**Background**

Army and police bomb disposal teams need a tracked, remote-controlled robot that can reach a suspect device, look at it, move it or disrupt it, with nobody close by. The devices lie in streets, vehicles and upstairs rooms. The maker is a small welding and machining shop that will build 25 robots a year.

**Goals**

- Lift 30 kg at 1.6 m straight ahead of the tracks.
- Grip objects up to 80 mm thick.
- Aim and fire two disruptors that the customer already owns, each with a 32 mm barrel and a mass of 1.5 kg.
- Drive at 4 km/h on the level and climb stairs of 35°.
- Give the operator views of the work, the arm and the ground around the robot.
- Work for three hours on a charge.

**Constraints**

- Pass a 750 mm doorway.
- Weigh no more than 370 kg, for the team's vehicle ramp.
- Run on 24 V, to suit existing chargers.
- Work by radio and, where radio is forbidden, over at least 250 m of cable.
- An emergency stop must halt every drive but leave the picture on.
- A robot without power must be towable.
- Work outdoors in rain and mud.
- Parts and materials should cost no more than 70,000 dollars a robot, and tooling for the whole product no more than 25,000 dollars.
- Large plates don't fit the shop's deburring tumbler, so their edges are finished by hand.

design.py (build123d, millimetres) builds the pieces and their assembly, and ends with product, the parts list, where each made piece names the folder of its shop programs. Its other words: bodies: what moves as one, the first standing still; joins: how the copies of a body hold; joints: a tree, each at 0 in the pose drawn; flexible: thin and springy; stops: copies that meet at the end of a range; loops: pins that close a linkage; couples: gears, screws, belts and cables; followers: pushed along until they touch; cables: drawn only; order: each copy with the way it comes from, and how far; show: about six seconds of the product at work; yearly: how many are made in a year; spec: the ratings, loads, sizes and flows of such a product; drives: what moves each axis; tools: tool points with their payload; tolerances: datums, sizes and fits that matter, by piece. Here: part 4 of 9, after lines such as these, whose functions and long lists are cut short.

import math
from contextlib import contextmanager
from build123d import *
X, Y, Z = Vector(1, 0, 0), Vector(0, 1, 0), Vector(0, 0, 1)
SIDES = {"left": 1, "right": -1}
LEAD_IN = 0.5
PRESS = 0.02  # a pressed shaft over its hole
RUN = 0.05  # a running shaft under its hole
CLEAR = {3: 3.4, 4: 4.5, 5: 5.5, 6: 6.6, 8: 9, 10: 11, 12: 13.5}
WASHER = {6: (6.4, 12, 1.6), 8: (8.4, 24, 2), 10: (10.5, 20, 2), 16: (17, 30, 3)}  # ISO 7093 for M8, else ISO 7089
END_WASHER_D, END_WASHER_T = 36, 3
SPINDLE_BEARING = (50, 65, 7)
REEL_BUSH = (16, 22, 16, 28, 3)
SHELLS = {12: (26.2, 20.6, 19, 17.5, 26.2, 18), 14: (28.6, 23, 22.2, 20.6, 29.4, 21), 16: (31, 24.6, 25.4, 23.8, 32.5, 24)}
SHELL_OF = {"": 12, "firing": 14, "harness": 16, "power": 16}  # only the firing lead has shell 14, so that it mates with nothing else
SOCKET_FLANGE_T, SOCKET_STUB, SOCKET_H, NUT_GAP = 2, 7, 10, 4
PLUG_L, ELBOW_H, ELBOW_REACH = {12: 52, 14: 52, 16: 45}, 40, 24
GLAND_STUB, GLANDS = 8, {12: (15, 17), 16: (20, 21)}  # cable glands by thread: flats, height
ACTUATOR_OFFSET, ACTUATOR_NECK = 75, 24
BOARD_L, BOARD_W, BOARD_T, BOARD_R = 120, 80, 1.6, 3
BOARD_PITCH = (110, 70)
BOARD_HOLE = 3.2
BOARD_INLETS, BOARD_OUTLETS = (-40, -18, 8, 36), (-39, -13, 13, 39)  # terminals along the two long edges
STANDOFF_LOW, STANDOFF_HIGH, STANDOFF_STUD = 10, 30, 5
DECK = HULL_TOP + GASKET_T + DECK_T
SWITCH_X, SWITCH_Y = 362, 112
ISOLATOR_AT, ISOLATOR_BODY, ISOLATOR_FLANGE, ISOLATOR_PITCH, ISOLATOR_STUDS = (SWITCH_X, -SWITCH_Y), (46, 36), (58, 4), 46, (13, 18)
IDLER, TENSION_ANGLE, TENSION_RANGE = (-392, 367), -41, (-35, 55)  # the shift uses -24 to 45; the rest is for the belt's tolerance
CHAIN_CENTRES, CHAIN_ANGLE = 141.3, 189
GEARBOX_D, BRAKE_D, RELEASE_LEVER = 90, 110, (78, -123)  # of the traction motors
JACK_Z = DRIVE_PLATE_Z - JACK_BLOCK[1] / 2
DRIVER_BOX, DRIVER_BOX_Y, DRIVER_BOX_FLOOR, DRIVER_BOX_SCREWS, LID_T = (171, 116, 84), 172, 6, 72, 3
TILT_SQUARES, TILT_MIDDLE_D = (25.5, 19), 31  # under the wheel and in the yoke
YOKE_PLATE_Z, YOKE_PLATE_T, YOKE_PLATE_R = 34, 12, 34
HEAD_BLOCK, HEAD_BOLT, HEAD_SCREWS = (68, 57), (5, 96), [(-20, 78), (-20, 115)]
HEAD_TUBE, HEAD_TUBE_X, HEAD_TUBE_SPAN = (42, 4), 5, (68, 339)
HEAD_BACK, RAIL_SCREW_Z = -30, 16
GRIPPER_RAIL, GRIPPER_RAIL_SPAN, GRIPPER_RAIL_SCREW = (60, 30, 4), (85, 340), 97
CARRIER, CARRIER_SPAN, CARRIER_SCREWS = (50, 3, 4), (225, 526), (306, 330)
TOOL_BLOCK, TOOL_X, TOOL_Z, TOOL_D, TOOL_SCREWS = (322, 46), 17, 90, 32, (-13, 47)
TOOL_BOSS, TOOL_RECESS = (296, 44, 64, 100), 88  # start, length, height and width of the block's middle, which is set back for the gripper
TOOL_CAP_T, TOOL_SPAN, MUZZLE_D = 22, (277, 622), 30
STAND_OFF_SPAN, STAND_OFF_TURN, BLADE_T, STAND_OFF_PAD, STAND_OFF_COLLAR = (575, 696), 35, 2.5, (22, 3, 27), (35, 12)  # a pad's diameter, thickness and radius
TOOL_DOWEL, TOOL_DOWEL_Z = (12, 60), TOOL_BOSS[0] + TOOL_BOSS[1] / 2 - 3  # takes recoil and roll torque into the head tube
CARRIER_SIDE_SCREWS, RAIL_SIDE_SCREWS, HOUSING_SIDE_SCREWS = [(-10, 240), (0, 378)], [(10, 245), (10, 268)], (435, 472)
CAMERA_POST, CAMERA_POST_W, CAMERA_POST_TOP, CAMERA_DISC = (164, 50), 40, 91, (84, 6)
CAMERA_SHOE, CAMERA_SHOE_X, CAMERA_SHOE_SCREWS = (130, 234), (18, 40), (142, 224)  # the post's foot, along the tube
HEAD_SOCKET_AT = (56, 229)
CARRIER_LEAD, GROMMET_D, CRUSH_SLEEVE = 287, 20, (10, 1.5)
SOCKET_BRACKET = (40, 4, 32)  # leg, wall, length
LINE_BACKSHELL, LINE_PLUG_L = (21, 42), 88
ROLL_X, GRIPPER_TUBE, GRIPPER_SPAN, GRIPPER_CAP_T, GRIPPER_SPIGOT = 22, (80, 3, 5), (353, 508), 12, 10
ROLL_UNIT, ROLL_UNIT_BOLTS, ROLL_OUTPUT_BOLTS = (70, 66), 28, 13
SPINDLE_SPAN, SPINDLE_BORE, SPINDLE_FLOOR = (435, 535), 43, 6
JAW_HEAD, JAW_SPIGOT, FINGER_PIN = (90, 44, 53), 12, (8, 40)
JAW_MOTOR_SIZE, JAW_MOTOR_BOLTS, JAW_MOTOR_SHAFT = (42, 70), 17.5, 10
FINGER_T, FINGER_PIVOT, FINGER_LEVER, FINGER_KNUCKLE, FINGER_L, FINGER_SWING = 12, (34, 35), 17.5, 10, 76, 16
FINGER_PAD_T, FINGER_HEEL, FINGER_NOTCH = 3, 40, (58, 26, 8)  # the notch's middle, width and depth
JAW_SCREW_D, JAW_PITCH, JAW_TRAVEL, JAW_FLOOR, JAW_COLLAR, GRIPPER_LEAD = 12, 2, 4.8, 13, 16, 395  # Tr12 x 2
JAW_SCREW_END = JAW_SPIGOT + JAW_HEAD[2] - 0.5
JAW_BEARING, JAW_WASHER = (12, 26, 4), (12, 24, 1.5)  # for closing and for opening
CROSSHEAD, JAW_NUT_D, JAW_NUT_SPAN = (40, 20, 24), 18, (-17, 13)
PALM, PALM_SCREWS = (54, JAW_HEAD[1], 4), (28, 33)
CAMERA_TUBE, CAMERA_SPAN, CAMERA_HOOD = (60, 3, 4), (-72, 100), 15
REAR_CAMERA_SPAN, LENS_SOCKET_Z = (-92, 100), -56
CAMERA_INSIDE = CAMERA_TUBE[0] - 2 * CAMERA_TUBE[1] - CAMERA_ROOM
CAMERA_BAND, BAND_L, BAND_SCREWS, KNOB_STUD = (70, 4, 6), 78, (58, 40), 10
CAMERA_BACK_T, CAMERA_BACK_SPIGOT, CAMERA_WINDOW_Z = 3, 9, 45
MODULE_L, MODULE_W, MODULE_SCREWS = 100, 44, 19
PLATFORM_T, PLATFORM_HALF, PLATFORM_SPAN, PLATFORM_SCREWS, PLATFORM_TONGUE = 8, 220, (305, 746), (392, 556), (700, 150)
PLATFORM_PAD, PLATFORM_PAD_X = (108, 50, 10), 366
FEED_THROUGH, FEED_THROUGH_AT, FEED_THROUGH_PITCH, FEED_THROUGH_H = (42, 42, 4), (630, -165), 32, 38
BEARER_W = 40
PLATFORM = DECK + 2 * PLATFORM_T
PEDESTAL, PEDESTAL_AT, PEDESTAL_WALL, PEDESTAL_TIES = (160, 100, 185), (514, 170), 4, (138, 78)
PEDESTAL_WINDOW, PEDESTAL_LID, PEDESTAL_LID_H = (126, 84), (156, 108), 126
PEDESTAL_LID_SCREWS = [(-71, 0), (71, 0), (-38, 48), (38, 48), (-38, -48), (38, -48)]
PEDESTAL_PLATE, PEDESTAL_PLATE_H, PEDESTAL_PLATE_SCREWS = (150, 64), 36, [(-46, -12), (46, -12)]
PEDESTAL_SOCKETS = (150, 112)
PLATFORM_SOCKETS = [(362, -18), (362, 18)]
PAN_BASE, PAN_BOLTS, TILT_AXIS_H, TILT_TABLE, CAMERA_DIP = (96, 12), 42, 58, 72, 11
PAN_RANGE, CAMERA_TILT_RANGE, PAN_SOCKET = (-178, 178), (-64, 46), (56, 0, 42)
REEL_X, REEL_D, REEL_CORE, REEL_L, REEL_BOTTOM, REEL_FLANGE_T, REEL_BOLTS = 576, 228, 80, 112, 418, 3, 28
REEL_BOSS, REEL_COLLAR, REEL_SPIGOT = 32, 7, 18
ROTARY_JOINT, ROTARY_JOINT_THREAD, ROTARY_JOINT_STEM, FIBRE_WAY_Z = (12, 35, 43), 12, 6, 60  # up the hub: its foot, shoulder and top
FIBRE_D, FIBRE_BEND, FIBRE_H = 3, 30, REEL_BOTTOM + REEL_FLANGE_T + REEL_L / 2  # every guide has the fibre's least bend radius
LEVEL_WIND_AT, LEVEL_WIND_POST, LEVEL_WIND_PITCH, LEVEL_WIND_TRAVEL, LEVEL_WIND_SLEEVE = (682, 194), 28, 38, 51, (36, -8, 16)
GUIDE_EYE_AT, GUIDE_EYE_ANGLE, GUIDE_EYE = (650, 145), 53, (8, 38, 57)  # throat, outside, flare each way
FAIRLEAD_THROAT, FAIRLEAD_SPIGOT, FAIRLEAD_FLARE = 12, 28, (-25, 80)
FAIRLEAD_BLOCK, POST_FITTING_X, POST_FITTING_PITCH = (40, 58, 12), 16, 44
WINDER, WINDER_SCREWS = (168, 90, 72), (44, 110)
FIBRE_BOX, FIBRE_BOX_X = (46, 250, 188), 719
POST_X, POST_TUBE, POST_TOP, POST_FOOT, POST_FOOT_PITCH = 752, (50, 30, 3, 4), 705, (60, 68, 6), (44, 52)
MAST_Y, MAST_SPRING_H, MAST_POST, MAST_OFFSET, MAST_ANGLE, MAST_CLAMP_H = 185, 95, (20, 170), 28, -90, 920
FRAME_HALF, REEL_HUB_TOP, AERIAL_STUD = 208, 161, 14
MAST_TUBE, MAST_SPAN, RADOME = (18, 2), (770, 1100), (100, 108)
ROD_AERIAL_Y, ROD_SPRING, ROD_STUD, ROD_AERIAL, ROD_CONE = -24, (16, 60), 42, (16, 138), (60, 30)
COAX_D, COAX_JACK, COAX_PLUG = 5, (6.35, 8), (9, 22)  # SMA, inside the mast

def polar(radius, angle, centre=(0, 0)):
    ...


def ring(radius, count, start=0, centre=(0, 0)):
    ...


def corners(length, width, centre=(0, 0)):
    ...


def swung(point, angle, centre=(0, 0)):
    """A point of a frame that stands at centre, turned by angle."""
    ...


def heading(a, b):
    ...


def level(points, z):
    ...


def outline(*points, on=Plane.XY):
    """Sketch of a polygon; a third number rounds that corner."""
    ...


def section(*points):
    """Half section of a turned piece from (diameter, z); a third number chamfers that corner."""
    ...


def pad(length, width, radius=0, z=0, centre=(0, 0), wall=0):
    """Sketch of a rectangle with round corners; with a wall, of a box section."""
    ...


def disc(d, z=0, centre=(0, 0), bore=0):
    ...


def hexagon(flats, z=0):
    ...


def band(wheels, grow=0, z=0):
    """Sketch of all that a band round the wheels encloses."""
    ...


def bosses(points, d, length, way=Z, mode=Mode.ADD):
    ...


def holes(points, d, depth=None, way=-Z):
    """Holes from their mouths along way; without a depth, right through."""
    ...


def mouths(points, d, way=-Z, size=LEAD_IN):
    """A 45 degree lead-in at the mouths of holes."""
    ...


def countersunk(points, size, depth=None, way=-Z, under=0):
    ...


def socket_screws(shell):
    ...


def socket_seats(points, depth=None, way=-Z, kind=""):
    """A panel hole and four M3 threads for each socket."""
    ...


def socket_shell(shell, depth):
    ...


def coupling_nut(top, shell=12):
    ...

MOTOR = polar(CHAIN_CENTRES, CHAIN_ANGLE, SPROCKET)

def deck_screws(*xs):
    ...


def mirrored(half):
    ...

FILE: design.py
# Head. Pieces on its tube have z along the head, x to its top side and y to the right.


def make_head_yoke_plate():
    end = sum(HEAD_BLOCK)
    with BuildPart() as plate:
        extrude(band([(0, 0, YOKE_PLATE_R), (32, end - 6, 6), (HEAD_BACK + 6, end - 6, 6)]), YOKE_PLATE_T / 2, both=True)
        extrude(pad(TILT_SQUARES[1], TILT_SQUARES[1]), YOKE_PLATE_T, both=True, mode=Mode.SUBTRACT)
        holes([HEAD_BOLT], CLEAR[10])
        holes(HEAD_SCREWS, CLEAR[6])
    return plate.part


def make_head_block():
    start, length = HEAD_BLOCK
    with BuildPart() as block:
        extrude(pad(64, 2 * YOKE_PLATE_Z, 2, start, (HEAD_BACK + 32, 0)), length)
        holes([(HEAD_TUBE_X, 0)], HEAD_TUBE[0] + 0.1)
        mouths([(HEAD_TUBE_X, 0, start + length)], HEAD_TUBE[0] + 0.1)
        holes([(HEAD_BOLT[0], 0, HEAD_BOLT[1])], 10.2, way=Y)
        for s in (-1, 1):
            holes([(x, s * YOKE_PLATE_Z, z) for x, z in HEAD_SCREWS], 6, 14, -s * Y)
            holes([(HEAD_BACK, s * RAIL_SCREW_Z, GRIPPER_RAIL_SCREW)], 6, 14, X)
    return block.part


def make_head_tube():
    (d, wall), (start, end) = HEAD_TUBE, HEAD_TUBE_SPAN
    with BuildPart() as tube:
        extrude(disc(d, start, bore=d - 2 * wall), end - start)
        holes([(0, 0, HEAD_BOLT[1])], 10.2, way=Y)
        holes([(0, 0, TOOL_DOWEL_Z)], TOOL_DOWEL[0], way=X)
        holes([(d / 2, 0, z) for z in CAMERA_SHOE_SCREWS], 5, d / 2, -X)
    return tube.part


def make_camera_post():
    """Its shoe lies along the top of the head tube."""
    (start, length), (low, high), half = CAMERA_POST, CAMERA_SHOE_X, CAMERA_POST_W / 2
    with BuildPart() as post:
        extrude(pad(high - low, CAMERA_POST_W, z=CAMERA_SHOE[0], centre=((low + high) / 2, 0)), CAMERA_SHOE[1] - CAMERA_SHOE[0])
        extrude(pad(CAMERA_POST_TOP - low, CAMERA_POST_W, z=start, centre=((low + CAMERA_POST_TOP) / 2, 0)), length)
        holes([(HEAD_TUBE_X, 0)], HEAD_TUBE[0])
        holes([(0, 0, z) for z in CAMERA_SHOE_SCREWS], CLEAR[5], way=X)
        holes([(CAMERA_POST_TOP, s * 12, start + length / 2) for s in (-1, 1)], 6, 15, -X)
        holes([(HEAD_SOCKET_AT[0] + s * 8, -half, HEAD_SOCKET_AT[1] - 22) for s in (-1, 1)], 4, 12, Y)
    return post.part


def make_camera_disc():
    with BuildPart() as plate:
        extrude(disc(CAMERA_DISC[0]), CAMERA_DISC[1])
        countersunk([(0, s * 12, CAMERA_DISC[1]) for s in (-1, 1)], 6)
        holes(corners(*BAND_SCREWS), 4)
    return plate.part


def make_socket_bracket():
    leg, wall, length = SOCKET_BRACKET
    with BuildPart() as bracket:
        extrude(outline((0, 0), (leg, 0), (leg, wall), (wall, wall), (wall, leg), (0, leg)), length / 2, both=True)
        holes([(22, 0, s * 8) for s in (-1, 1)], CLEAR[4], way=Y)
        socket_seats([(0, 23, 0)], way=X)
        holes([(0, 23, 0)], LINE_BACKSHELL[0] + 1, way=X)
    return bracket.part


def make_line_socket():
    d, length = LINE_BACKSHELL
    with BuildPart() as socket:
        socket_shell(12, SOCKET_STUB)
        revolve(section((0, -length), (12, -length), (d - 3, 8 - length), (d, 8 - length, 1), (d, -20), (d - 3, -20), (d - 3, -17), (d, -17), (d, -5), (0, -5)))
        holes([(0, 0, SOCKET_H)], SHELLS[12][2] - 5, 7)
    return socket.part


def make_line_plug():
    with BuildPart() as plug:
        coupling_nut(24)
        revolve(section((0, 24), (21, 24), (21, 27), (25, 27), (25, 42, 1), (21, 42), (21, 46), (23, 47), (22, 66), (14, 76), (11, LINE_PLUG_L), (0, LINE_PLUG_L)))
    return plug.part

def make_tool_block():
    (start, length), (back, depth, height, width) = TOOL_BLOCK, TOOL_BOSS
    with BuildPart() as block:
        extrude(pad(2 * (TOOL_X - HEAD_BACK), 2 * TOOL_Z - 2, 2, start, (TOOL_X, 0)), length)
        extrude(pad(height, width, 6, back, (HEAD_BACK + height / 2, 0)), depth)
        extrude(pad(2 * (TOOL_X - HEAD_BACK), TOOL_RECESS, z=back + depth, centre=(TOOL_X, 0)), length, mode=Mode.SUBTRACT)
        holes([(HEAD_TUBE_X, 0)], HEAD_TUBE[0] + 0.1)
        mouths([(HEAD_TUBE_X, 0, back)], HEAD_TUBE[0] + 0.1, Z)
        holes([(HEAD_BACK, 0, TOOL_DOWEL_Z)], TOOL_DOWEL[0], way=X)
        for s in (-1, 1):
            holes([(TOOL_X, s * TOOL_Z)], TOOL_D)
            holes([(x, s * (TOOL_Z - 1), start + length / 2) for x in TOOL_SCREWS], 10, 24, -s * Y)
            holes([(HEAD_BACK, s * RAIL_SCREW_Z, z) for z in CARRIER_SCREWS], 6, 15, X)
    return block.part


def make_tool_clamp_cap():
    with BuildPart() as cap:
        extrude(pad(86, TOOL_CAP_T, 2, centre=(0, 1 + TOOL_CAP_T / 2)), TOOL_BLOCK[1] / 2, both=True)
        holes([(0, 0)], TOOL_D)
        holes([(x - TOOL_X, 0, 0) for x in TOOL_SCREWS], CLEAR[10], way=Y)
    return cap.part


def make_tool_barrel():
    start, end = TOOL_SPAN
    with BuildPart() as barrel:
        revolve(section((0, start), (26, start, 2), (26, start + 18), (31, start + 18), (31, start + 40), (TOOL_D, start + 40), (TOOL_D, 486), (37, 486, 1), (37, 498, 1), (MUZZLE_D, 498), (MUZZLE_D, end, 1), (0, end)))
    return barrel.part


def make_tool_stand_off():
    """Two thin crossed blades that straddle the muzzle and set its distance from the work; the shot blows them away."""
    (heel, tip), (pad_d, pad_t, pad_r), (collar, grip) = (z - TOOL_SPAN[1] for z in STAND_OFF_SPAN), STAND_OFF_PAD, STAND_OFF_COLLAR
    screw = Vector(polar(1, 45))
    with BuildPart() as nose:
        for plane in (Plane.XZ, Plane.YZ):
            extrude(outline(*mirrored([(18, heel), (26, heel + 14, 3), (19, 28, 40), (pad_r + 6, tip - pad_t), (pad_r + 6, tip)]), on=plane), BLADE_T / 2, both=True)
        bosses(level(ring(pad_r, 4), tip), pad_d, pad_t, -Z)
        extrude(disc(collar), -grip)
        bosses([(0, 0, -grip / 2)], 10, MUZZLE_D / 2 + 8, screw)
        holes([(0, 0, 0)], MUZZLE_D + 0.4, -heel)
        holes([(0, 0, -grip / 2)], 3.3, MUZZLE_D, screw)  # tapped M4
    return nose.part


def make_gripper_rail():
    (width, depth, wall), (start, end) = GRIPPER_RAIL, GRIPPER_RAIL_SPAN
    with BuildPart() as rail:
        extrude(pad(depth, width, z=start, centre=(-depth / 2, 0)), end - start)
        extrude(pad(depth, width - 2 * wall, z=start, centre=(-depth / 2 - wall, 0)), end - start, mode=Mode.SUBTRACT)
        holes([(0, s * RAIL_SCREW_Z, z) for s in (-1, 1) for z in (GRIPPER_RAIL_SCREW, *CARRIER_SCREWS)], CLEAR[6], way=X)
        holes([(x - wall - CARRIER[0] / 2, 0, z) for x, z in RAIL_SIDE_SCREWS], 4, way=Y)
    return rail.part


def gripper_feet():
    return (GRIPPER_SPAN[0] - GRIPPER_CAP_T / 2, GRIPPER_SPAN[1] + GRIPPER_CAP_T / 2)


def make_gripper_carrier():
    (side, wall, radius), (start, end) = CARRIER, CARRIER_SPAN
    with BuildPart() as tube:
        extrude(pad(side, side, radius, start, wall=wall), end - start)
        holes([(0, s * RAIL_SCREW_Z, z) for s in (-1, 1) for z in (*CARRIER_SCREWS, *gripper_feet())], CLEAR[6], way=X)
        holes([(-side / 2, s * RAIL_SCREW_Z, z) for s in (-1, 1) for z in (*CARRIER_SCREWS, *gripper_feet())], CRUSH_SLEEVE[0] + 0.2, wall, X)
        holes([(-side / 2, s * 8, start + 22) for s in (-1, 1)], 4, wall, X)
        holes([(x, 0, z) for x, z in CARRIER_SIDE_SCREWS], 4, way=Y)
        holes([(x, 0, z) for x, z in RAIL_SIDE_SCREWS], CLEAR[4], way=Y)
        holes([(-side / 2, 0, CARRIER_LEAD)], GROMMET_D, wall, X)
        holes([(side / 2, 0, GRIPPER_LEAD)], GROMMET_D, wall, -X)
    return tube.part


def make_crush_sleeve():
    d, wall = CRUSH_SLEEVE
    with BuildPart() as sleeve:
        extrude(disc(d, bore=d - 2 * wall), CARRIER[0] - CARRIER[1])
    return sleeve.part


def make_grommet():
    wall = CARRIER[1]
    with BuildPart() as grommet:
        lip = (15, -wall / 2 - 1.5), (GROMMET_D - 1, -wall / 2 - 1.5), (GROMMET_D + 1.5, -wall / 2), (GROMMET_D, -wall / 2)
        revolve(section(*lip, (GROMMET_D, wall / 2), (25, wall / 2), (25, wall / 2 + 1.5, 1), (15, wall / 2 + 1.5, 1)))
    return grommet.part


def make_carrier_plug():
    side, wall, radius = CARRIER
    with BuildPart() as plug:
        extrude(pad(side, side, radius), 3)
        extrude(pad(side - 2 * wall, side - 2 * wall, 3, wall=2), -6)
    return plug.part


# Gripper


def make_gripper_housing():
    (side, wall, radius), (start, end) = GRIPPER_TUBE, GRIPPER_SPAN
    with BuildPart() as tube:
        extrude(pad(side, side, radius, start, wall=wall), end - start)
        holes([(28, 0, z) for z in (start + 5.5, end - 5.5)], CLEAR[4], way=Y)
        holes([(28, 0, z) for z in HOUSING_SIDE_SCREWS], 4, way=Y)
        holes([(-side / 2, 0, GRIPPER_LEAD)], GROMMET_D, wall, X)
    return tube.part


def gripper_cap():
    """An end plate with its spigot toward +z and a foot on the carrier."""
    side, wall, radius = GRIPPER_TUBE
    foot, inside = HEAD_BACK - GRIPPER_RAIL[2] - ROLL_X, side - 2 * wall - 0.1
    extrude(outline((side / 2, -side / 2, radius), (side / 2, side / 2, radius), (-side / 2, side / 2, radius), (foot, 25), (foot, -25), (-side / 2, -side / 2, radius)), -GRIPPER_CAP_T)
    extrude(pad(inside, inside, 3), GRIPPER_SPIGOT)
    for s in (-1, 1):
        holes([(foot, s * RAIL_SCREW_Z, -GRIPPER_CAP_T / 2)], 6, 15, X)
        holes([(28, s * inside / 2, 5.5)], 4, 9, -s * Y)


def make_gripper_rear_cap():
    with BuildPart() as cap:
        gripper_cap()
        countersunk(level(ring(ROLL_UNIT_BOLTS, 4), -GRIPPER_CAP_T), 5, way=Z)
    return cap.part


def make_gripper_front_cap():
    with BuildPart() as cap:
        gripper_cap()
        holes([(0, 0)], SPINDLE_BEARING[1] - 3)
        holes([(0, 0, -GRIPPER_CAP_T)], SPINDLE_BEARING[1] - PRESS / 2, SPINDLE_BEARING[2], Z)
        mouths([(0, 0, -GRIPPER_CAP_T)], SPINDLE_BEARING[1] - PRESS / 2, Z)
    return cap.part


def make_roll_actuator_case():
    with BuildPart() as body:
        revolve(section((0, 0), (ROLL_UNIT[0], 0, 1), (*ROLL_UNIT, 1), (46.1, ROLL_UNIT[1]), (46.1, ROLL_UNIT[1] - 14), (0, ROLL_UNIT[1] - 14)))
        holes(level(ring(ROLL_UNIT_BOLTS, 4), 0), 5, 12, Z)
    return body.part


def make_roll_actuator_output():
    with BuildPart() as flange:
        extrude(disc(46), -19.9)
        holes(level(ring(ROLL_OUTPUT_BOLTS, 4), 0), 5, 10)
        bosses([(0, 0, 0)], 12 - RUN, 4)
    return flange.part


def make_gripper_spindle():
    (start, end), d = SPINDLE_SPAN, SPINDLE_BEARING[0] + PRESS / 2
    with BuildPart() as spindle:
        revolve(section((12, start, LEAD_IN), (d, start, LEAD_IN), (d, end, LEAD_IN), (SPINDLE_BORE, end, LEAD_IN), (SPINDLE_BORE, start + SPINDLE_FLOOR), (12, start + SPINDLE_FLOOR)))
        holes(ring(ROLL_OUTPUT_BOLTS, 4), CLEAR[5])
        holes([(0, 0, end - JAW_SPIGOT / 2)], 5.1, way=Y)
    return spindle.part


def make_jaw_motor_case():
    (d, length), bore = JAW_MOTOR_SIZE, JAW_MOTOR_SHAFT + 0.1
    with BuildPart() as motor:
        revolve(section((0, -length), (d - 2, -length, 1), (d - 2, -length / 2), (d, -length / 2), (d, 0), (bore, 0), (bore, -12), (0, -12)))
        holes([(s * JAW_MOTOR_BOLTS, 0, 0) for s in (-1, 1)], 4, 12)
    return motor.part


def make_jaw_head():
    length, width, height = JAW_HEAD
    with BuildPart() as head:
        extrude(pad(length, width, 4), height)
        extrude(disc(SPINDLE_BORE - RUN), -JAW_SPIGOT)
        extrude(pad(length, FINGER_T + 0.3, z=JAW_FLOOR), height, mode=Mode.SUBTRACT)
        extrude(pad(CROSSHEAD[0] + 12, CROSSHEAD[2] + 0.3, 6, JAW_FLOOR), height, mode=Mode.SUBTRACT)
        holes([(0, 0)], JAW_SCREW_D + 0.5)
        holes(level(corners(*PALM_SCREWS), height), 4, 12)
        holes([(0, 0, -JAW_SPIGOT)], JAW_BEARING[1] + 0.5, JAW_COLLAR + JAW_BEARING[2], Z)
        holes([(s * JAW_MOTOR_BOLTS, 0) for s in (-1, 1)], CLEAR[4])
        holes([(s * FINGER_PIVOT[0], 0, FINGER_PIVOT[1]) for s in (-1, 1)], FINGER_PIN[0], way=Y)
        for s in (-1, 1):
            holes([(0, s * SPINDLE_BORE / 2, -JAW_SPIGOT / 2)], 5, 12, -s * Y)
    return head.part


def make_jaw_bearing_ring(thickness):
    with BuildPart() as washer:
        extrude(disc(JAW_BEARING[1], bore=JAW_BEARING[0] + RUN), thickness)
    return washer.part


def make_palm_plate():
    """Gives the work a still face, covers the screw and ends the opening stroke."""
    with BuildPart() as palm:
        extrude(pad(*PALM[:2], 3), PALM[2])
        countersunk(level(corners(*PALM_SCREWS), PALM[2]), 4)
    return palm.part


def make_jaw_screw():
    """Its collar floats on the motor's flatted shaft, between the thrust bearing and the thrust washer."""
    (_, collar, foot), flat = JAW_WASHER, JAW_MOTOR_SHAFT / 2 - 1 + PRESS
    with BuildPart() as screw:
        revolve(section((0, foot), (collar, foot, LEAD_IN), (collar, JAW_COLLAR, LEAD_IN), (JAW_SCREW_D, JAW_COLLAR), (JAW_SCREW_D, JAW_SCREW_END, LEAD_IN), (0, JAW_SCREW_END)))
        holes([(0, 0, foot)], JAW_MOTOR_SHAFT + PRESS, 10, Z)
        extrude(pad(2, 8, z=foot + 1, centre=(flat + 1, 0)), 9)
    return screw.part


def make_jaw_nut():
    """Screwed into the crosshead; the flats of both run in the head's pocket, so it cannot come undone."""
    (low, high), bore = JAW_NUT_SPAN, JAW_SCREW_D + 0.1
    with BuildPart() as nut:
        revolve(section((bore, low), (JAW_NUT_D, low, LEAD_IN), (JAW_NUT_D, CROSSHEAD[1] / 2), (30, CROSSHEAD[1] / 2), (30, high), (bore, high)))
        extrude(pad(CROSSHEAD[0], CROSSHEAD[2], z=low), high - low, mode=Mode.INTERSECT)
    return nut.part


def make_jaw_crosshead():
    length, height, width = CROSSHEAD
    inner, slot = FINGER_PIVOT[0] - FINGER_LEVER - 0.2, FINGER_KNUCKLE / 2 + RUN
    with BuildPart() as crosshead:
        extrude(pad(length, height, 1), width / 2, both=True)
        for s in (-1, 1):
            extrude(band([(s * inner, 0, slot), (s * length, 0, slot)]), width, both=True, mode=Mode.SUBTRACT)
        holes([(0, 0, 0)], JAW_NUT_D, way=Y)
    return crosshead.part


def finger_face(back):
    """The gripping face from tip to heel, set back from the gripper's axis; its notch closes behind round work."""
    x, (middle, width, depth) = back + 0.1 - FINGER_PIVOT[0], FINGER_NOTCH
    return [(x, FINGER_L), (x, middle + width / 2), (x + depth, middle, 6), (x, middle - width / 2), (x, FINGER_HEEL)]


def make_finger():
    """Drawn shut."""
    face, lever = finger_face(FINGER_PAD_T), 180 + FINGER_SWING
    with BuildPart() as finger:
        with BuildSketch() as shape:
            add(outline((-8, 0), (9, -4), (16, 18, 10), (11, 44, 15), (face[0][0] + 12, FINGER_L, 3), *face, (-2, 32, 6), (-1, 18, 10)))
            Circle(10.5)
            with Locations(Location(polar(FINGER_LEVER / 2, lever), lever)):
                Rectangle(FINGER_LEVER, 7)
            with Locations(polar(FINGER_LEVER, lever)):
                Circle(FINGER_KNUCKLE / 2)
            fillet(shape.vertices().filter_by(lambda v: v.X < 0 and v.Y < 12), 1.7)
        extrude(amount=FINGER_T / 2, both=True)
        holes([(0, 0)], 8.1)
    return finger.part


def make_finger_pad():
    with BuildPart() as lining:
        extrude(outline(*finger_face(0), *finger_face(FINGER_PAD_T)[::-1]), FINGER_T / 2, both=True)
    return lining.part


# Cameras


def camera_tube(back, front):
    side, wall, radius = CAMERA_TUBE
    extrude(pad(side, side, radius, back, wall=wall), front - back + side)
    split(bisect_by=Plane((0, 0, front), z_dir=(0, -math.sin(math.radians(CAMERA_HOOD)), math.cos(math.radians(CAMERA_HOOD)))), keep=Keep.BOTTOM)
    for s in (-1, 1):
        countersunk([(0, s * side / 2, back + 5)], 3, wall, -s * Y)


def make_camera_body():
    with BuildPart() as tube:
        camera_tube(*CAMERA_SPAN)
    return tube.part


def make_rear_camera_body():
    side, wall, _ = CAMERA_TUBE
    with BuildPart() as tube:
        camera_tube(*REAR_CAMERA_SPAN)
        socket_seats([(0, side / 2, LENS_SOCKET_Z)], wall, -Y)
    return tube.part


def make_camera_band():
    side, wall, radius = CAMERA_BAND
    with BuildPart() as sleeve:
        extrude(pad(side, side, radius, wall=wall), BAND_L / 2, both=True)
        countersunk([(x, wall - side / 2, z) for z, x in corners(*BAND_SCREWS)], 4, wall, -Y)
        holes([(x, side / 2, z) for z, x in corners(*BAND_SCREWS)], 6.5, wall, -Y)  # for the key
        holes([(side / 2, 0, 0)], 6, wall, -X)
    return sleeve.part


def make_camera_knob():
    with BuildPart() as knob:
        revolve(section((0, 0), (6, 0, LEAD_IN), (6, KNOB_STUD), (36, KNOB_STUD), (36, KNOB_STUD + 8, 2), (18, KNOB_STUD + 8), (16, KNOB_STUD + 16), (0, KNOB_STUD + 16)))
    return knob.part


def camera_end():
    side, _, radius = CAMERA_TUBE
    extrude(pad(side, side, radius), -CAMERA_BACK_T)
    extrude(pad(CAMERA_INSIDE, CAMERA_INSIDE, 2), CAMERA_BACK_SPIGOT)
    holes([(s * MODULE_SCREWS, 0) for s in (-1, 1)], CLEAR[3])
    for s in (-1, 1):
        holes([(0, s * CAMERA_INSIDE / 2, 5)], 3, 9, -s * Y)


def make_camera_back():
    with BuildPart() as back:
        camera_end()
        socket_seats([(0, 0)])
    return back.part


def make_head_camera_back():
    with BuildPart() as back:
        camera_end()
        holes([(0, 0)], 12)
    return back.part


def make_camera_module():
    with BuildPart() as module:
        extrude(pad(MODULE_W, MODULE_W, 3, 10), MODULE_L - 25)
        bosses([(s * MODULE_SCREWS, 0, 0) for s in (-1, 1)], 5.8, 10)
        revolve(section((0, MODULE_L - 15), (38, MODULE_L - 15), (38, MODULE_L), (32, MODULE_L), (28, MODULE_L - 3), (0, MODULE_L - 1)))
        holes([(s * MODULE_SCREWS, 0, 0) for s in (-1, 1)], 3, 8, Z)
    return module.part


def make_camera_window():
    with BuildPart() as window:
        extrude(pad(CAMERA_INSIDE, CAMERA_INSIDE, 1.5), 5)
    return window.part


def make_pan_tilt_base():
    d, height = PAN_BASE
    with BuildPart() as base:
        revolve(section((0, 0), (d, 0), (d, height, 1), (40.1, height), (40.1, 2), (0, 2)))
        holes(level(ring(PAN_BOLTS, 4), 0), 5, 10, Z)
    return base.part


def make_pan_tilt_body():
    height = PAN_BASE[1]
    with BuildPart() as body:
        revolve(section((0, 2.1), (40, 2.1), (40, height + 0.2), (86, height + 0.2, 2), (86, 30, 3), (0, 30)))
        extrude(pad(84, 68, 12, 26), TILT_AXIS_H - 26)
        bosses([(0, -33, TILT_AXIS_H)], 84, 66, Y)
        extrude(outline((30, 24), (56, 27), (56, 57), (30, 72), on=Plane.XZ), 17, both=True)
        holes([(0, 0, TILT_AXIS_H)], 16.1, way=Y)
        socket_seats([PAN_SOCKET], 8, -X)
    return body.part


def make_pan_tilt_cradle():
    with BuildPart() as cradle:
        extrude(band([(0, 0, 20), (42, TILT_TABLE - 3, 3), (-42, TILT_TABLE - 3, 3)]), 39, both=True)
        extrude(pad(120, 2 * (TILT_TABLE - 6)), 34.5, both=True, mode=Mode.SUBTRACT)
        extrude(disc(16), 42, both=True)
        holes([(x, TILT_TABLE, z) for x, z in corners(*BAND_SCREWS)], 4, 6, -Y)
    return cradle.part


# Rear platform
PEDESTALS = [(PEDESTAL_AT[0], -s * PEDESTAL_AT[1]) for s in SIDES.values()]
TIE_SCREWS = [p for centre in PEDESTALS for p in corners(*PEDESTAL_TIES, centre)]
FIBRE_BOX_SCREWS = [(FIBRE_BOX_X, s * (FIBRE_BOX[1] / 2 + 10)) for s in (-1, 1)]
POST_SCREWS = corners(*POST_FOOT_PITCH)


def make_platform_bearer():
    (length, width, _), front = POST_FOOT, PLATFORM_SPAN[0]
    half = [(front, BEARER_W / 2, 4), (POST_X - length / 2, BEARER_W / 2, 6), (POST_X - length / 2, width / 2, 4), (POST_X + length / 2, width / 2, 4)]
    with BuildPart() as bearer:
        extrude(outline(*half, *[(x, -y, r) for x, y, r in half[::-1]]), PLATFORM_T)
        holes([(x, 0) for x in PLATFORM_SCREWS], CLEAR[8])
        holes([(POST_X + x, y) for x, y in POST_SCREWS], 6)
    return bearer.part


def make_platform_pad():
    """Holds a front corner of the platform down against the overhung frame."""
    with BuildPart() as block:
        extrude(pad(*PLATFORM_PAD[:2], 4, centre=(PLATFORM_PAD_X, 0)), PLATFORM_PAD[2])
        holes([(PLATFORM_SCREWS[0], 0)], CLEAR[8])
    return block.part


def make_fibre_feed_through():
    length, width, flange = FEED_THROUGH
    with BuildPart() as fitting:
        extrude(pad(length, width, 4), flange)
        extrude(hexagon(17, flange), 7)
        revolve(section((0, flange), (14, flange), (14, 24, 1), (11, 24), (8, FEED_THROUGH_H), (0, FEED_THROUGH_H)))
        holes(corners(FEED_THROUGH_PITCH, FEED_THROUGH_PITCH), CLEAR[4])
    return fitting.part


def make_platform_gasket():
    """Seals the deck's openings under the switches and sockets; it is squeezed by a third."""
    with BuildPart() as gasket:
        extrude(pad(76, 2 * SWITCH_Y + 76, 10, centre=(SWITCH_X, 0)), 1.5 * PLATFORM_T)
        extrude(band([(*p, 18) for p in PLATFORM_SOCKETS]), 1.5 * PLATFORM_T, mode=Mode.SUBTRACT)
        holes([(SWITCH_X, SWITCH_Y)], 22)
        holes([ISOLATOR_AT], ISOLATOR_BODY[0] + 1)
    return gasket.part


def make_platform():
    (front, back), (root, tongue) = PLATFORM_SPAN, PLATFORM_TONGUE
    half = [(front, PLATFORM_HALF, 6), (root, PLATFORM_HALF, 6), (root, tongue, 6), (back, tongue, 6)]
    with BuildPart() as plate:
        extrude(outline(*half, *[(x, -y, r) for x, y, r in half[::-1]]), -PLATFORM_T)
        holes(deck_screws(*PLATFORM_SCREWS), CLEAR[8])
        holes(TIE_SCREWS, 8)
        holes(FIBRE_BOX_SCREWS, 6)
        holes([(REEL_X, 0)], REEL_SPIGOT)
        holes([FEED_THROUGH_AT], 14)
        holes(corners(FEED_THROUGH_PITCH, FEED_THROUGH_PITCH, FEED_THROUGH_AT), 4)
        holes(corners(ISOLATOR_PITCH, ISOLATOR_PITCH, ISOLATOR_AT) + ring(LEVEL_WIND_PITCH / 2, 2, 90, LEVEL_WIND_AT), 4)
        socket_seats(PLATFORM_SOCKETS)
        holes([(SWITCH_X, SWITCH_Y)], 22)
        holes([ISOLATOR_AT], ISOLATOR_BODY[0] + 1)
    return plate.part


def make_stop_button():
    with BuildPart() as button:
        revolve(section((0, -40), (19, -40), (19, -12), (22, -12), (22, 0), (28, 0), (28, 8), (16, 8), (16, 14), (30, 14), (30, 24, 4), (0, 24)))
    return button.part


def make_isolator():
    (d, depth), (flange, thickness), (offset, stud) = ISOLATOR_BODY, ISOLATOR_FLANGE, ISOLATOR_STUDS
    with BuildPart() as switch:
        extrude(pad(flange, flange, 6), thickness)
        revolve(section((0, -depth), (d, -depth, 2), (d, 12, 2), (0, 12)))
        extrude(pad(44, 10, 3, 12), 16)
        bosses(level(ring(offset, 2, 90), -depth), 8, stud, -Z)
        holes(corners(ISOLATOR_PITCH, ISOLATOR_PITCH), CLEAR[4])
    return switch.part


def make_camera_pedestal():
    """Its outer face, with the window, lies at -y; it has socket holes in both ends, so that it serves either side."""
    length, width, height = PEDESTAL
    with BuildPart() as tube:
        extrude(pad(length, width, 6, wall=PEDESTAL_WALL), height)
        with BuildSketch(Plane.XZ):
            with Locations((0, PEDESTAL_LID_H)):
                RectangleRounded(*PEDESTAL_WINDOW, 5.5)
        extrude(amount=width, mode=Mode.SUBTRACT)
        holes([(x, -width / 2, PEDESTAL_LID_H + z) for x, z in PEDESTAL_LID_SCREWS], 4, PEDESTAL_WALL, Y)
        holes([(x, -width / 2, PEDESTAL_PLATE_H + z) for x, z in PEDESTAL_PLATE_SCREWS], CLEAR[8], PEDESTAL_WALL, Y)
        holes([(0, -width / 2, PEDESTAL_PLATE_H)], 44, PEDESTAL_WALL, Y)
        holes([(x, width / 2, PEDESTAL_LID_H + z) for x, z in corners(*BOARD_PITCH)], 3, PEDESTAL_WALL, -Y)
        socket_seats([(0, -22, z) for z in PEDESTAL_SOCKETS], way=X)
    return tube.part


def make_pedestal_lid():
    with BuildPart() as lid:
        extrude(pad(*PEDESTAL_LID, 3), LID_T)
        holes(PEDESTAL_LID_SCREWS, CLEAR[4])
    return lid.part


def make_pedestal_plate():
    with BuildPart() as plate:
        extrude(pad(*PEDESTAL_PLATE, 3), 2)
        holes(PEDESTAL_PLATE_SCREWS, CLEAR[8])
    return plate.part


def make_radio():
    with BuildPart() as radio:
        extrude(pad(BOARD_L, BOARD_W, BOARD_R), BOARD_T)
        extrude(pad(BOARD_L - 22, BOARD_W - 4, 3), 32)
        holes(corners(*BOARD_PITCH), BOARD_HOLE)
    return radio.part


def make_bridge():
    (x, y), (length, width, _) = PEDESTAL_AT, PEDESTAL
    half = [(REEL_X - 34, y - width / 2, 10), (x - length / 2, y - width / 2, 6), (x - length / 2, y + width / 2, 6), (x + length / 2, y + width / 2, 6), (x + length / 2, y - width / 2, 20), (REEL_X + 34, 80, 20)]
    with BuildPart() as plate:
        extrude(outline(*half, *[(u, -v, r) for u, v, r in half[::-1]]), -PLATFORM_T)
        holes(TIE_SCREWS, CLEAR[8])
        holes([(REEL_X, 0)], 24)
        holes(corners(*WINDER_SCREWS, (REEL_X, 0)), 5)
        holes([p for centre in PEDESTALS for p in ring(PAN_BOLTS, 4, 45, centre)], CLEAR[5])
    return plate.part


REEL_FOOT = PLATFORM + REEL_COLLAR + REEL_BUSH[4] - REEL_BOTTOM - REEL_FLANGE_T


def make_reel_hub():
    """The fibre's inner end comes in through the side, to the rotary joint on the axis."""
    top, shoulder, bore = REEL_HUB_TOP, ROTARY_JOINT[1], REEL_BUSH[1]
    with BuildPart() as hub:
        revolve(section((0, shoulder), (bore, shoulder), (bore, REEL_FOOT, LEAD_IN), (REEL_BOSS, REEL_FOOT, LEAD_IN), (REEL_BOSS, 0), (REEL_CORE, 0, LEAD_IN), (REEL_CORE, REEL_L, LEAD_IN), (REEL_BOSS, REEL_L),
                        (REEL_BOSS, REEL_L + 5, LEAD_IN), (22, REEL_L + 5), (22, top, LEAD_IN), (0, top)))
        holes([(0, 0, shoulder)], ROTARY_JOINT_THREAD, FIBRE_WAY_Z + 8 - shoulder, Z)
        holes([(0, -REEL_CORE / 2, FIBRE_WAY_Z)], 11, REEL_CORE / 2, Y)
        holes([(0, 0, top)], 10, 24)
        mouths([(0, 0, top)], 10)
        holes([(11, 0, top - 10)], 5, 11, -X)
        holes(level(ring(REEL_BOLTS, 3, 60), 0), 5, 14, Z)
        holes(level(ring(REEL_BOLTS, 3, 60), REEL_L), 5, 14)
    return hub.part


def make_reel_spindle():
    """The reel turns on it; its bore holds the rotary joint's stem still and lets the fibre out under the platform."""
    (journal, _, length, collar, _), spigot, bore = REEL_BUSH, REEL_SPIGOT + 2 * PRESS, ROTARY_JOINT_STEM + 0.5
    with BuildPart() as spindle:
        revolve(section((bore, -PLATFORM_T, 1.5), (spigot, -PLATFORM_T, LEAD_IN), (spigot, 0), (collar, 0), (collar, REEL_COLLAR), (journal - RUN, REEL_COLLAR), (journal - RUN, REEL_COLLAR + length, 1),
                        (bore, REEL_COLLAR + length, LEAD_IN)))
        holes([(collar / 2, 0, REEL_COLLAR / 2)], 4, collar / 2, -X)
    return spindle.part


def make_rotary_joint_rotor():
    (foot, shoulder, top), bore = ROTARY_JOINT, ROTARY_JOINT_STEM + 0.1
    with BuildPart() as rotor:
        revolve(section((0, foot + 20), (bore, foot + 20), (bore, foot), (17, foot, 1), (17, shoulder), (ROTARY_JOINT_THREAD, shoulder), (ROTARY_JOINT_THREAD, top, 1), (0, top)))
    return rotor.part


def flare(throat, angle):
    """Radius and height of a trumpet's wall, so many degrees from its throat."""
    return polar(FIBRE_BEND, 180 - angle, (throat / 2 + FIBRE_BEND, 0))


def make_fairlead():
    """A bell mouth that points astern, and lets the fibre trail at up to 80 degrees to any side."""
    inlet, mouth = (flare(FAIRLEAD_THROAT, angle) for angle in FAIRLEAD_FLARE)
    spigot, rim = FAIRLEAD_SPIGOT / 2 + PRESS, mouth[0] + 2
    with BuildPart() as bell:
        with BuildSketch(Plane.XZ):
            with BuildLine():
                ThreePointArc(inlet, flare(FAIRLEAD_THROAT, 0), mouth)
                Polyline(mouth, (rim - 1, mouth[1]), (rim, mouth[1] - 1), (rim, mouth[1] - 4), (spigot + 4, 4), (spigot + 4, 0), (spigot, 0), (spigot, inlet[1] + LEAD_IN), (spigot - LEAD_IN, inlet[1]), inlet)
            make_face()
        revolve()
    return bell.part


def make_fairlead_block():
    with BuildPart() as block:
        extrude(pad(*FAIRLEAD_BLOCK[:2]), -FAIRLEAD_BLOCK[2])
        holes([(0, 0)], FAIRLEAD_SPIGOT)
        mouths([(0, 0, 0)], FAIRLEAD_SPIGOT)
        holes([(0, s * POST_FITTING_PITCH / 2, -FAIRLEAD_BLOCK[2] / 2) for s in (-1, 1)], CLEAR[5], way=X)
    return block.part


def make_leader_cleat():
    with BuildPart() as cleat:
        extrude(pad(12, POST_FITTING_PITCH + 14, 5), 3)
        extrude(outline((-6, 3), (6, 3), (6, 9), (15, 11), (15, 14, 1), (-15, 14, 1), (-15, 11), (-6, 9), on=Plane.YZ), 4, both=True)
        holes(ring(POST_FITTING_PITCH / 2, 2, 90), CLEAR[5])
    return cleat.part


def make_level_wind_column():
    side, (sleeve, low, high), middle = LEVEL_WIND_POST, LEVEL_WIND_SLEEVE, FIBRE_H - PLATFORM
    top = middle + LEVEL_WIND_TRAVEL + high
    with BuildPart() as column:
        extrude(pad(side - 8, LEVEL_WIND_PITCH + 10, 5), 4)
        extrude(pad(sleeve, side, 3), middle - LEVEL_WIND_TRAVEL + low)
        extrude(pad(side, side, 3), top)
        extrude(pad(sleeve, side, 3, top), 55)  # motor
        holes(ring(LEVEL_WIND_PITCH / 2, 2, 90), CLEAR[4])
    return column.part

def make_level_wind_guide():
    """The controller moves it by the fibre's diameter at each turn of the reel, and back at each flange."""
    (sleeve, low, high), (throat, outside, angle) = LEVEL_WIND_SLEEVE, GUIDE_EYE
    centre = Vector(GUIDE_EYE_AT) - Vector(LEVEL_WIND_AT)
    eye, (mouth, half) = Plane(centre, z_dir=polar(1, GUIDE_EYE_ANGLE)), flare(throat, angle)
    with BuildPart() as guide:
        extrude(pad(sleeve, sleeve, 5, low), high - low)
        extrude(band([(*swung((0, 13), GUIDE_EYE_ANGLE, tuple(centre)), 5), (-sleeve / 2, -6, 5)]), 6, both=True)
        with Locations(eye.location):
            Cylinder(outside / 2, 2 * half)
        with BuildSketch(Plane(centre, x_dir=polar(1, GUIDE_EYE_ANGLE - 90), z_dir=Z)):
            with BuildLine():
                ThreePointArc((mouth, -half), (throat / 2, 0), (mouth, half))
                Polyline((mouth, half), (0, half + 1), (0, -half - 1), (mouth, -half))
            make_face()
        revolve(axis=Axis(centre, eye.z_dir), mode=Mode.SUBTRACT)
        extrude(pad(LEVEL_WIND_POST + 0.2, LEVEL_WIND_POST + 0.2, 3, low), high - low, mode=Mode.SUBTRACT)
    return guide.part


def make_reel_flange():
    with BuildPart() as flange:
        extrude(disc(REEL_D, bore=REEL_BOSS + 0.3), REEL_FLANGE_T)
        holes(ring(REEL_BOLTS, 3, 60), CLEAR[5])
    return flange.part


def make_fibre_coil():
    turns = 16
    with BuildPart() as coil:
        with BuildSketch(Plane.XZ):
            with BuildLine():
                outer, step = REEL_D / 2 - 11, REEL_L / turns
                Polyline((outer, REEL_L), (REEL_CORE / 2, REEL_L), (REEL_CORE / 2, 0), (outer, 0))
                for k in range(turns):
                    ThreePointArc((outer, k * step), (outer + 2, (k + 0.5) * step), (outer, (k + 1) * step))
            make_face()
        revolve()
    return coil.part


def make_winder_case():
    length, width, height = WINDER
    with BuildPart() as box:
        extrude(pad(length, width, 5, centre=(length / 2 - 34, 0)), height)
        chamfer(box.edges().group_by(Axis.Z)[-1], 2)
        extrude(pad(60, WINDER_SCREWS[1] + 14, 4), 4)
        holes(corners(*WINDER_SCREWS), CLEAR[5])
        holes([(0, 0, 0)], 10.1, 30, Z)
    return box.part


def make_fibre_converter():
    length, width, height = FIBRE_BOX
    with BuildPart() as box:
        extrude(pad(length, width, 4), height - 5)
        extrude(pad(length + 2, width + 2, 4, height - 5), 5)
        bosses(level(corners(length - 12, width - 12), height), 6, 1.5)
        extrude(pad(length, width + 36, 4), 4)
        extrude(pad(36, width + 8, 3, 14), 36)
        holes([(0, y) for _, y in FIBRE_BOX_SCREWS], CLEAR[6])
    return box.part


def make_frame_foot():
    with BuildPart() as foot:
        extrude(pad(*POST_FOOT[:2], 4), POST_FOOT[2])
        holes(POST_SCREWS, CLEAR[6])
        holes([(0, 0)], CLEAR[8])  # vents the post
    return foot.part


def make_frame_post():
    (length, width, wall, radius), foot = POST_TUBE, DECK + PLATFORM_T + POST_FOOT[2]
    with BuildPart() as post:
        extrude(pad(length, width, radius, wall=wall), POST_TOP - width - foot)
        holes([(POST_FITTING_X, -width / 2, FIBRE_H - foot + s * POST_FITTING_PITCH / 2) for s in (-1, 1)], 5, wall, Y)
    return post.part


def make_frame_top():
    length, width, wall, radius = POST_TUBE
    with BuildPart() as tube:
        extrude(pad(length, width, radius, wall=wall), FRAME_HALF, both=True)
        holes([(0, width / 2, s * MAST_Y) for s in (-1, 1)], 8, wall, -Y)
        holes([(0, 0, -ROD_AERIAL_Y)], CLEAR[8], way=Y)
    return tube.part


def make_frame_plug():
    length, width, wall, radius = POST_TUBE
    with BuildPart() as plug:
        extrude(pad(length, width, radius), 3)
        extrude(pad(length - 2 * wall, width - 2 * wall, 3, wall=2), -10)
    return plug.part


def make_whip_aerial():
    with BuildPart() as aerial:
        revolve(section((0, -AERIAL_STUD), (8, -AERIAL_STUD), (8, 0), (28, 0), (28, 8, 2), (16, 8), (16, 34), (10, 40), (10, 85), (8, 90), (6, 322), (10, 323), (10, 332, 2), (0, 332)))
    return aerial.part


def make_mast_spring_mount():
    coils = [p for k in range(12) for p in ((24, 12 + 6 * k), (30, 14 + 6 * k), (30, 16 + 6 * k))]
    with BuildPart() as mount:
        revolve(section((0, -AERIAL_STUD), (8, -AERIAL_STUD), (8, 0), (24, 0), *coils, (24, 84), (24, MAST_SPRING_H), (10, MAST_SPRING_H), (10, MAST_SPRING_H + 15, 1), (0, MAST_SPRING_H + 15)))
    return mount.part


def make_rod_aerial_spring():
    d, height = ROD_SPRING
    coils = [p for k in range(10) for p in ((d - 4, 12 + 4 * k), (d, 13 + 4 * k), (d, 15 + 4 * k))]
    with BuildPart() as mount:
        revolve(section((0, -ROD_STUD), (8, -ROD_STUD, 0.8), (8, 0), (22, 0), (22, 10, 1), (d - 4, 10), *coils, (d - 4, 52), (d, 52), (d, height), (8, height), (8, height + 12, 0.8), (0, height + 12)))
    return mount.part


def make_rod_aerial():
    d, length = ROD_AERIAL
    with BuildPart() as aerial:
        revolve(section((8, 14), (8, 0), (d, 0, 1), (d, length), (8, length), (8, length + 12, 0.8), (0, length + 12), (0, 14)))
    return aerial.part


def make_rod_aerial_cone():
    d, height = ROD_CONE
    with BuildPart() as cone:
        revolve(section((8, 14), (8, 0), (ROD_AERIAL[0] + 8, 0), (d, height - 3), (d, height), (d - 6, height), (30, 17), (0, 17), (0, 14)))
    return cone.part


def make_mast_post():
    d, length = MAST_POST
    with BuildPart() as post:
        revolve(section((0, 0), (d, 0, LEAD_IN), (d, length, 1), (0, length)))
        holes([(0, 0, 0)], 10, 22, Z)
    return post.part


def make_mast_clamp():
    with BuildPart() as clamp:
        extrude(pad(MAST_OFFSET + 36, 32, 8, centre=(MAST_OFFSET / 2, 0)), 20, both=True)
        holes([(0, 0)], MAST_POST[0] + 0.1)
        holes([(MAST_OFFSET, 0)], MAST_TUBE[0] + 0.5)
        holes([(-18, 0, 0)], 6, 18, X)
        holes([(MAST_OFFSET + 18, 0, 0)], 6, 18, -X)
    return clamp.part


def make_mast_tube():
    d, wall = MAST_TUBE
    with BuildPart() as tube:
        extrude(disc(d, bore=d - 2 * wall), MAST_SPAN[1] - MAST_SPAN[0])
    return tube.part


def make_mast_bung():
    d, wall = MAST_TUBE
    with BuildPart() as bung:
        revolve(section((COAX_D, -3), (d, -3, 1), (d, 0), (d - 2 * wall + 0.4, 0), (d - 2 * wall + 0.4, 10, 1), (COAX_D, 10)))
    return bung.part


def make_video_aerial():
    d, height = RADOME
    with BuildPart() as aerial:
        revolve(section((0, 0), (MAST_TUBE[0] + 0.2, 0), (MAST_TUBE[0] + 0.2, -25), (25, -25), (25, 42), (d + 3, 42, 2), (d + 3, 56), (d, 56), (d, 42 + height, 5), (0, 42 + height)))
        bosses([(0, 0, 0)], *COAX_JACK, -Z)
    return aerial.part


def make_coax_plug():
    with BuildPart() as coax:
        extrude(hexagon(COAX_PLUG[0] - 1, -2), -8)
        extrude(disc(COAX_PLUG[0] - 2, -10), 10 - COAX_PLUG[1])
        holes([(0, 0, 0)], *COAX_JACK)
    return coax.part


# The build, in the order of assembly. Each copy is noted with its place, its body and the way it comes from.
PLACES, BODIES, JOINS, JOINTS, LOOPS, COUPLES, FOLLOWERS, DRIVES, CABLES = {}, {"hull": []}, [], [], [], [], [], [], []
STEPS, ENDS = [[]], {}
WORLD, SIDE = Location(), Rot(90, 0, 0)


def at(frame, point=(0, 0, 0), z=Z, x=None):
    """A place in a frame, with the piece's z and x along the given directions."""
    z = Vector(z)
    return frame * Plane(Vector(point), x_dir=Vector(x) if x is not None else Y if abs(z.X) > 0.99 else X if abs(z.X) < 0.01 else Z.cross(z), z_dir=z).location


def frame_at(frame, point, angle):
    return frame * Pos(*point) * Rot(0, 0, angle)


def spot(frame, point=(0, 0, 0)):
    return [round(v, 3) for v in (frame * Pos(Vector(point))).position]


def aim(frame, way=Z):
    return [round(v, 6) for v in ((frame * Pos(Vector(way))).position - frame.position).normalized()]


def note(body, piece, place):
    PLACES.setdefault(piece, []).append(place)
    name = f"{piece}-{len(PLACES[piece])}"
    BODIES.setdefault(body, []).append(name)
    return name


def step(names, frame, way, travel):
    if isinstance(way, list):
        STEPS[-1].append({"put": names, "path": [[v * move.length for v in aim(frame, move)] for move in way]})
    elif isinstance(way, str):
        STEPS[-1].append({"put": names, "in_place": way})
    else:
        STEPS[-1].append({"put": names, "from": aim(frame, way), "travel": travel} if STEPS[-1] else {"put": names})
    return names


def put(body, piece, place, way=Z, travel=120, **joins):
    """One copy, coming from a direction of its own; joins name the copies it is pressed, welded or clamped to."""
    name = step([note(body, piece, place)], place, way, travel)[0]
    for kind, others in joins.items():
        JOINS.extend([name, other, kind] for other in ([others] if isinstance(others, str) else others))
    return name


def unit(*parts, way=Z, travel=120):
    """The parts (body, piece, place) of one bought unit, put in together."""
    return step([note(*part) for part in parts], parts[0][2], way, travel)


def several(body, piece, frame, points, z=Z, travel=40):
    return step([note(body, piece, at(frame, p, z)) for p in points], frame, z, travel)


def screws(body, kind, size, length, frame, points, z=Z, clear=3):  # threadlocker secures and seals each screw in a tapped hole; it is not listed as a join
    return several(body, f"{kind} screw M{size}x{length}", frame, points, z, length + clear)


def nuts(body, size, frame, points, z=Z):
    if size > 8:
        several(body, f"Washer M{size}", frame, points, z, 25)
        points = [Vector(p) + z * WASHER[size][2] for p in points]
    several(body, f"Lock nut M{size}", frame, points, z, 25)


def end_screw(body, frame, point, z=Z, washer="End washer"):
    put(body, washer, at(frame, point, z), travel=20)
    screws(body, "Button", 8, 16, frame, [Vector(point) + z * END_WASHER_T], z)


def bearing(name, housing_body, shaft_body, place, housing=None, way=Z, travel=40):
    outer, inner = unit((housing_body, f"{name} outer ring", place), (shaft_body, f"{name} inner ring", place), way=way, travel=travel)
    if housing:
        JOINS.append([outer, housing, "press"])
    return inner


@contextmanager
def bench(name, frame=WORLD, way=Z, travel=300):
    """What is put inside is built aside first, and goes in as one."""
    STEPS.append([])
    yield
    steps = STEPS.pop()
    first = not STEPS[-1]
    STEPS[-1].append({"group": name, "steps": steps})
    if first:
        STEPS[-1].append({"put": ["@" + name]})
    else:
        step(["@" + name], frame, way, travel)


def joint(name, kind, on, moves, frame, point=(0, 0, 0), axis=Z, limits=None, **more):
    JOINTS.append({"name": name, "type": kind, "on": on, "moves": moves, "at": spot(frame, point), "axis": aim(frame, axis), **({"range": list(limits)} if limits else {}), **more})


def drive(name, by, rated, peak, speed, brake=True):  # a worm or screw that locks itself counts as a brake
    DRIVES.append({"joint": name, "by": by, "rated": rated, "peak": peak, "speed": speed, "brake": brake})


def via(body, frame, point, way):
    return [body, spot(frame, point), aim(frame, way)]


def plug(name, body, frame, point, z, toward=None, capped=False, kind=""):
    """A cap or a plug on a socket: straight, or an elbow whose cable leaves toward a direction."""
    place, piece = at(frame, point, z, toward), "dust cap" if capped else "straight plug" if toward is None else "elbow plug"
    put(body, f"{kind} {piece}".strip().capitalize(), place, travel=12)
    ENDS[name] = via(body, place, (0, 0, PLUG_L[SHELL_OF[kind]]), Z) if toward is None else via(body, place, (ELBOW_REACH, 0, ELBOW_H), X)
    ENDS[name + " inside"] = via(body, place, (0, 0, -SOCKET_STUB), -Z)
    if capped:  # the cap's cord runs to a screw of the flange
        x, y = socket_screws(12)[0]
        cable(1.5, [via(body, place, *p) for p in (((0, -3.5, 18), -Y), ((3, -22, 17.5), -Y), ((x / 2, -32, 10), -X), ((x - 2, -22, 5), Y), ((x, y - 2.8, 3), Y))], "#6b6444 fabric")


def sockets(body, frame, points, z, kind="", piece="socket", screw=8, travel=30):
    """Each shell is held by four screws; its crimped contacts are clipped in from behind while the box is open."""
    for point in points:
        place = at(frame, point, z)
        put(body, f"{kind} {piece}".strip().capitalize(), place, travel=travel)
        screws(body, "Button", 3, screw, place, level(socket_screws(SHELL_OF[kind]), SOCKET_FLANGE_T), clear=2 * SOCKET_H)


def connector(name, body, frame, point, z, toward=None, capped=False):
    sockets(body, frame, [point], z)
    plug(name, body, frame, point, z, toward, capped)


def gland(name, body, place, piece, size=12, way=Z):
    put(body, piece, place, way, 12)
    ENDS[name], ENDS[name + " stub"] = via(body, place, (0, 0, GLANDS[size][1]), Z), via(body, place, (0, 0, -GLAND_STUB), -Z)


def actuator(name, piece, sizes, on, moves, rear, front, z, way, travel, motor_beside=False):
    """A linear actuator between two pins of the side frame: its case swings on the first, its rod closes the loop at the second."""
    angle = heading(rear, front)
    along, across = Vector(polar(1, angle)), Vector(polar(1, angle + 90))
    across = across if across.Y > 0 else -across
    place = at(SIDE, (*rear, z), along, -Z if motor_beside else across)
    names = step([note(f"{name} case", f"{piece} case", place), note(f"{name} rod", f"{piece} rod", at(SIDE, (*front, z), along, across))], SIDE, way, travel)
    joint(f"{name} swing", "hinge", on, f"{name} case", SIDE, (*rear, z))
    joint(f"{name} stroke", "slide", f"{name} case", f"{name} rod", place)
    LOOPS.append({"between": [f"{name} rod", moves], "at": spot(SIDE, (*front, z)), "axis": aim(SIDE)})
    ENDS[name] = via(f"{name} case", place, (ACTUATOR_OFFSET, 0, sizes[1]), Z)
    ENDS[name + " back"] = via(f"{name} case", place, (ACTUATOR_OFFSET, 0, ACTUATOR_NECK), -Z)
    return names


def boards(body, frame, pieces):
    """A stack of boards on standoffs, by the names that their terminals go under."""
    z = 0
    for (name, piece), length in zip(pieces.items(), (STANDOFF_LOW, STANDOFF_HIGH)):
        several(body, f"Standoff M3x{length}", frame, level(corners(*BOARD_PITCH), z), travel=10)
        put(body, piece, at(frame, (0, 0, z + length)), travel=30)
        z += length + BOARD_T
        for kind, s, places in (("in", -1, BOARD_INLETS), ("out", 1, BOARD_OUTLETS)):
            ENDS.update({f"{name} {kind} {k + 1}": via(body, frame, (x, s * (BOARD_W / 2 - 1), z + 3.5), s * Y) for k, x in enumerate(places)})
    screws(body, "Button", 3, 6, frame, level(corners(*BOARD_PITCH), z))


TENSION = frame_at(SIDE, IDLER, TENSION_ANGLE)


def jack_line(s):
    """Stands where a jack screw meets its gearbox, with z toward the sprocket."""
    return at(SIDE, (*polar(-GEARBOX_D / 2, CHAIN_ANGLE, MOTOR), s * JACK_Z), polar(-1, CHAIN_ANGLE))
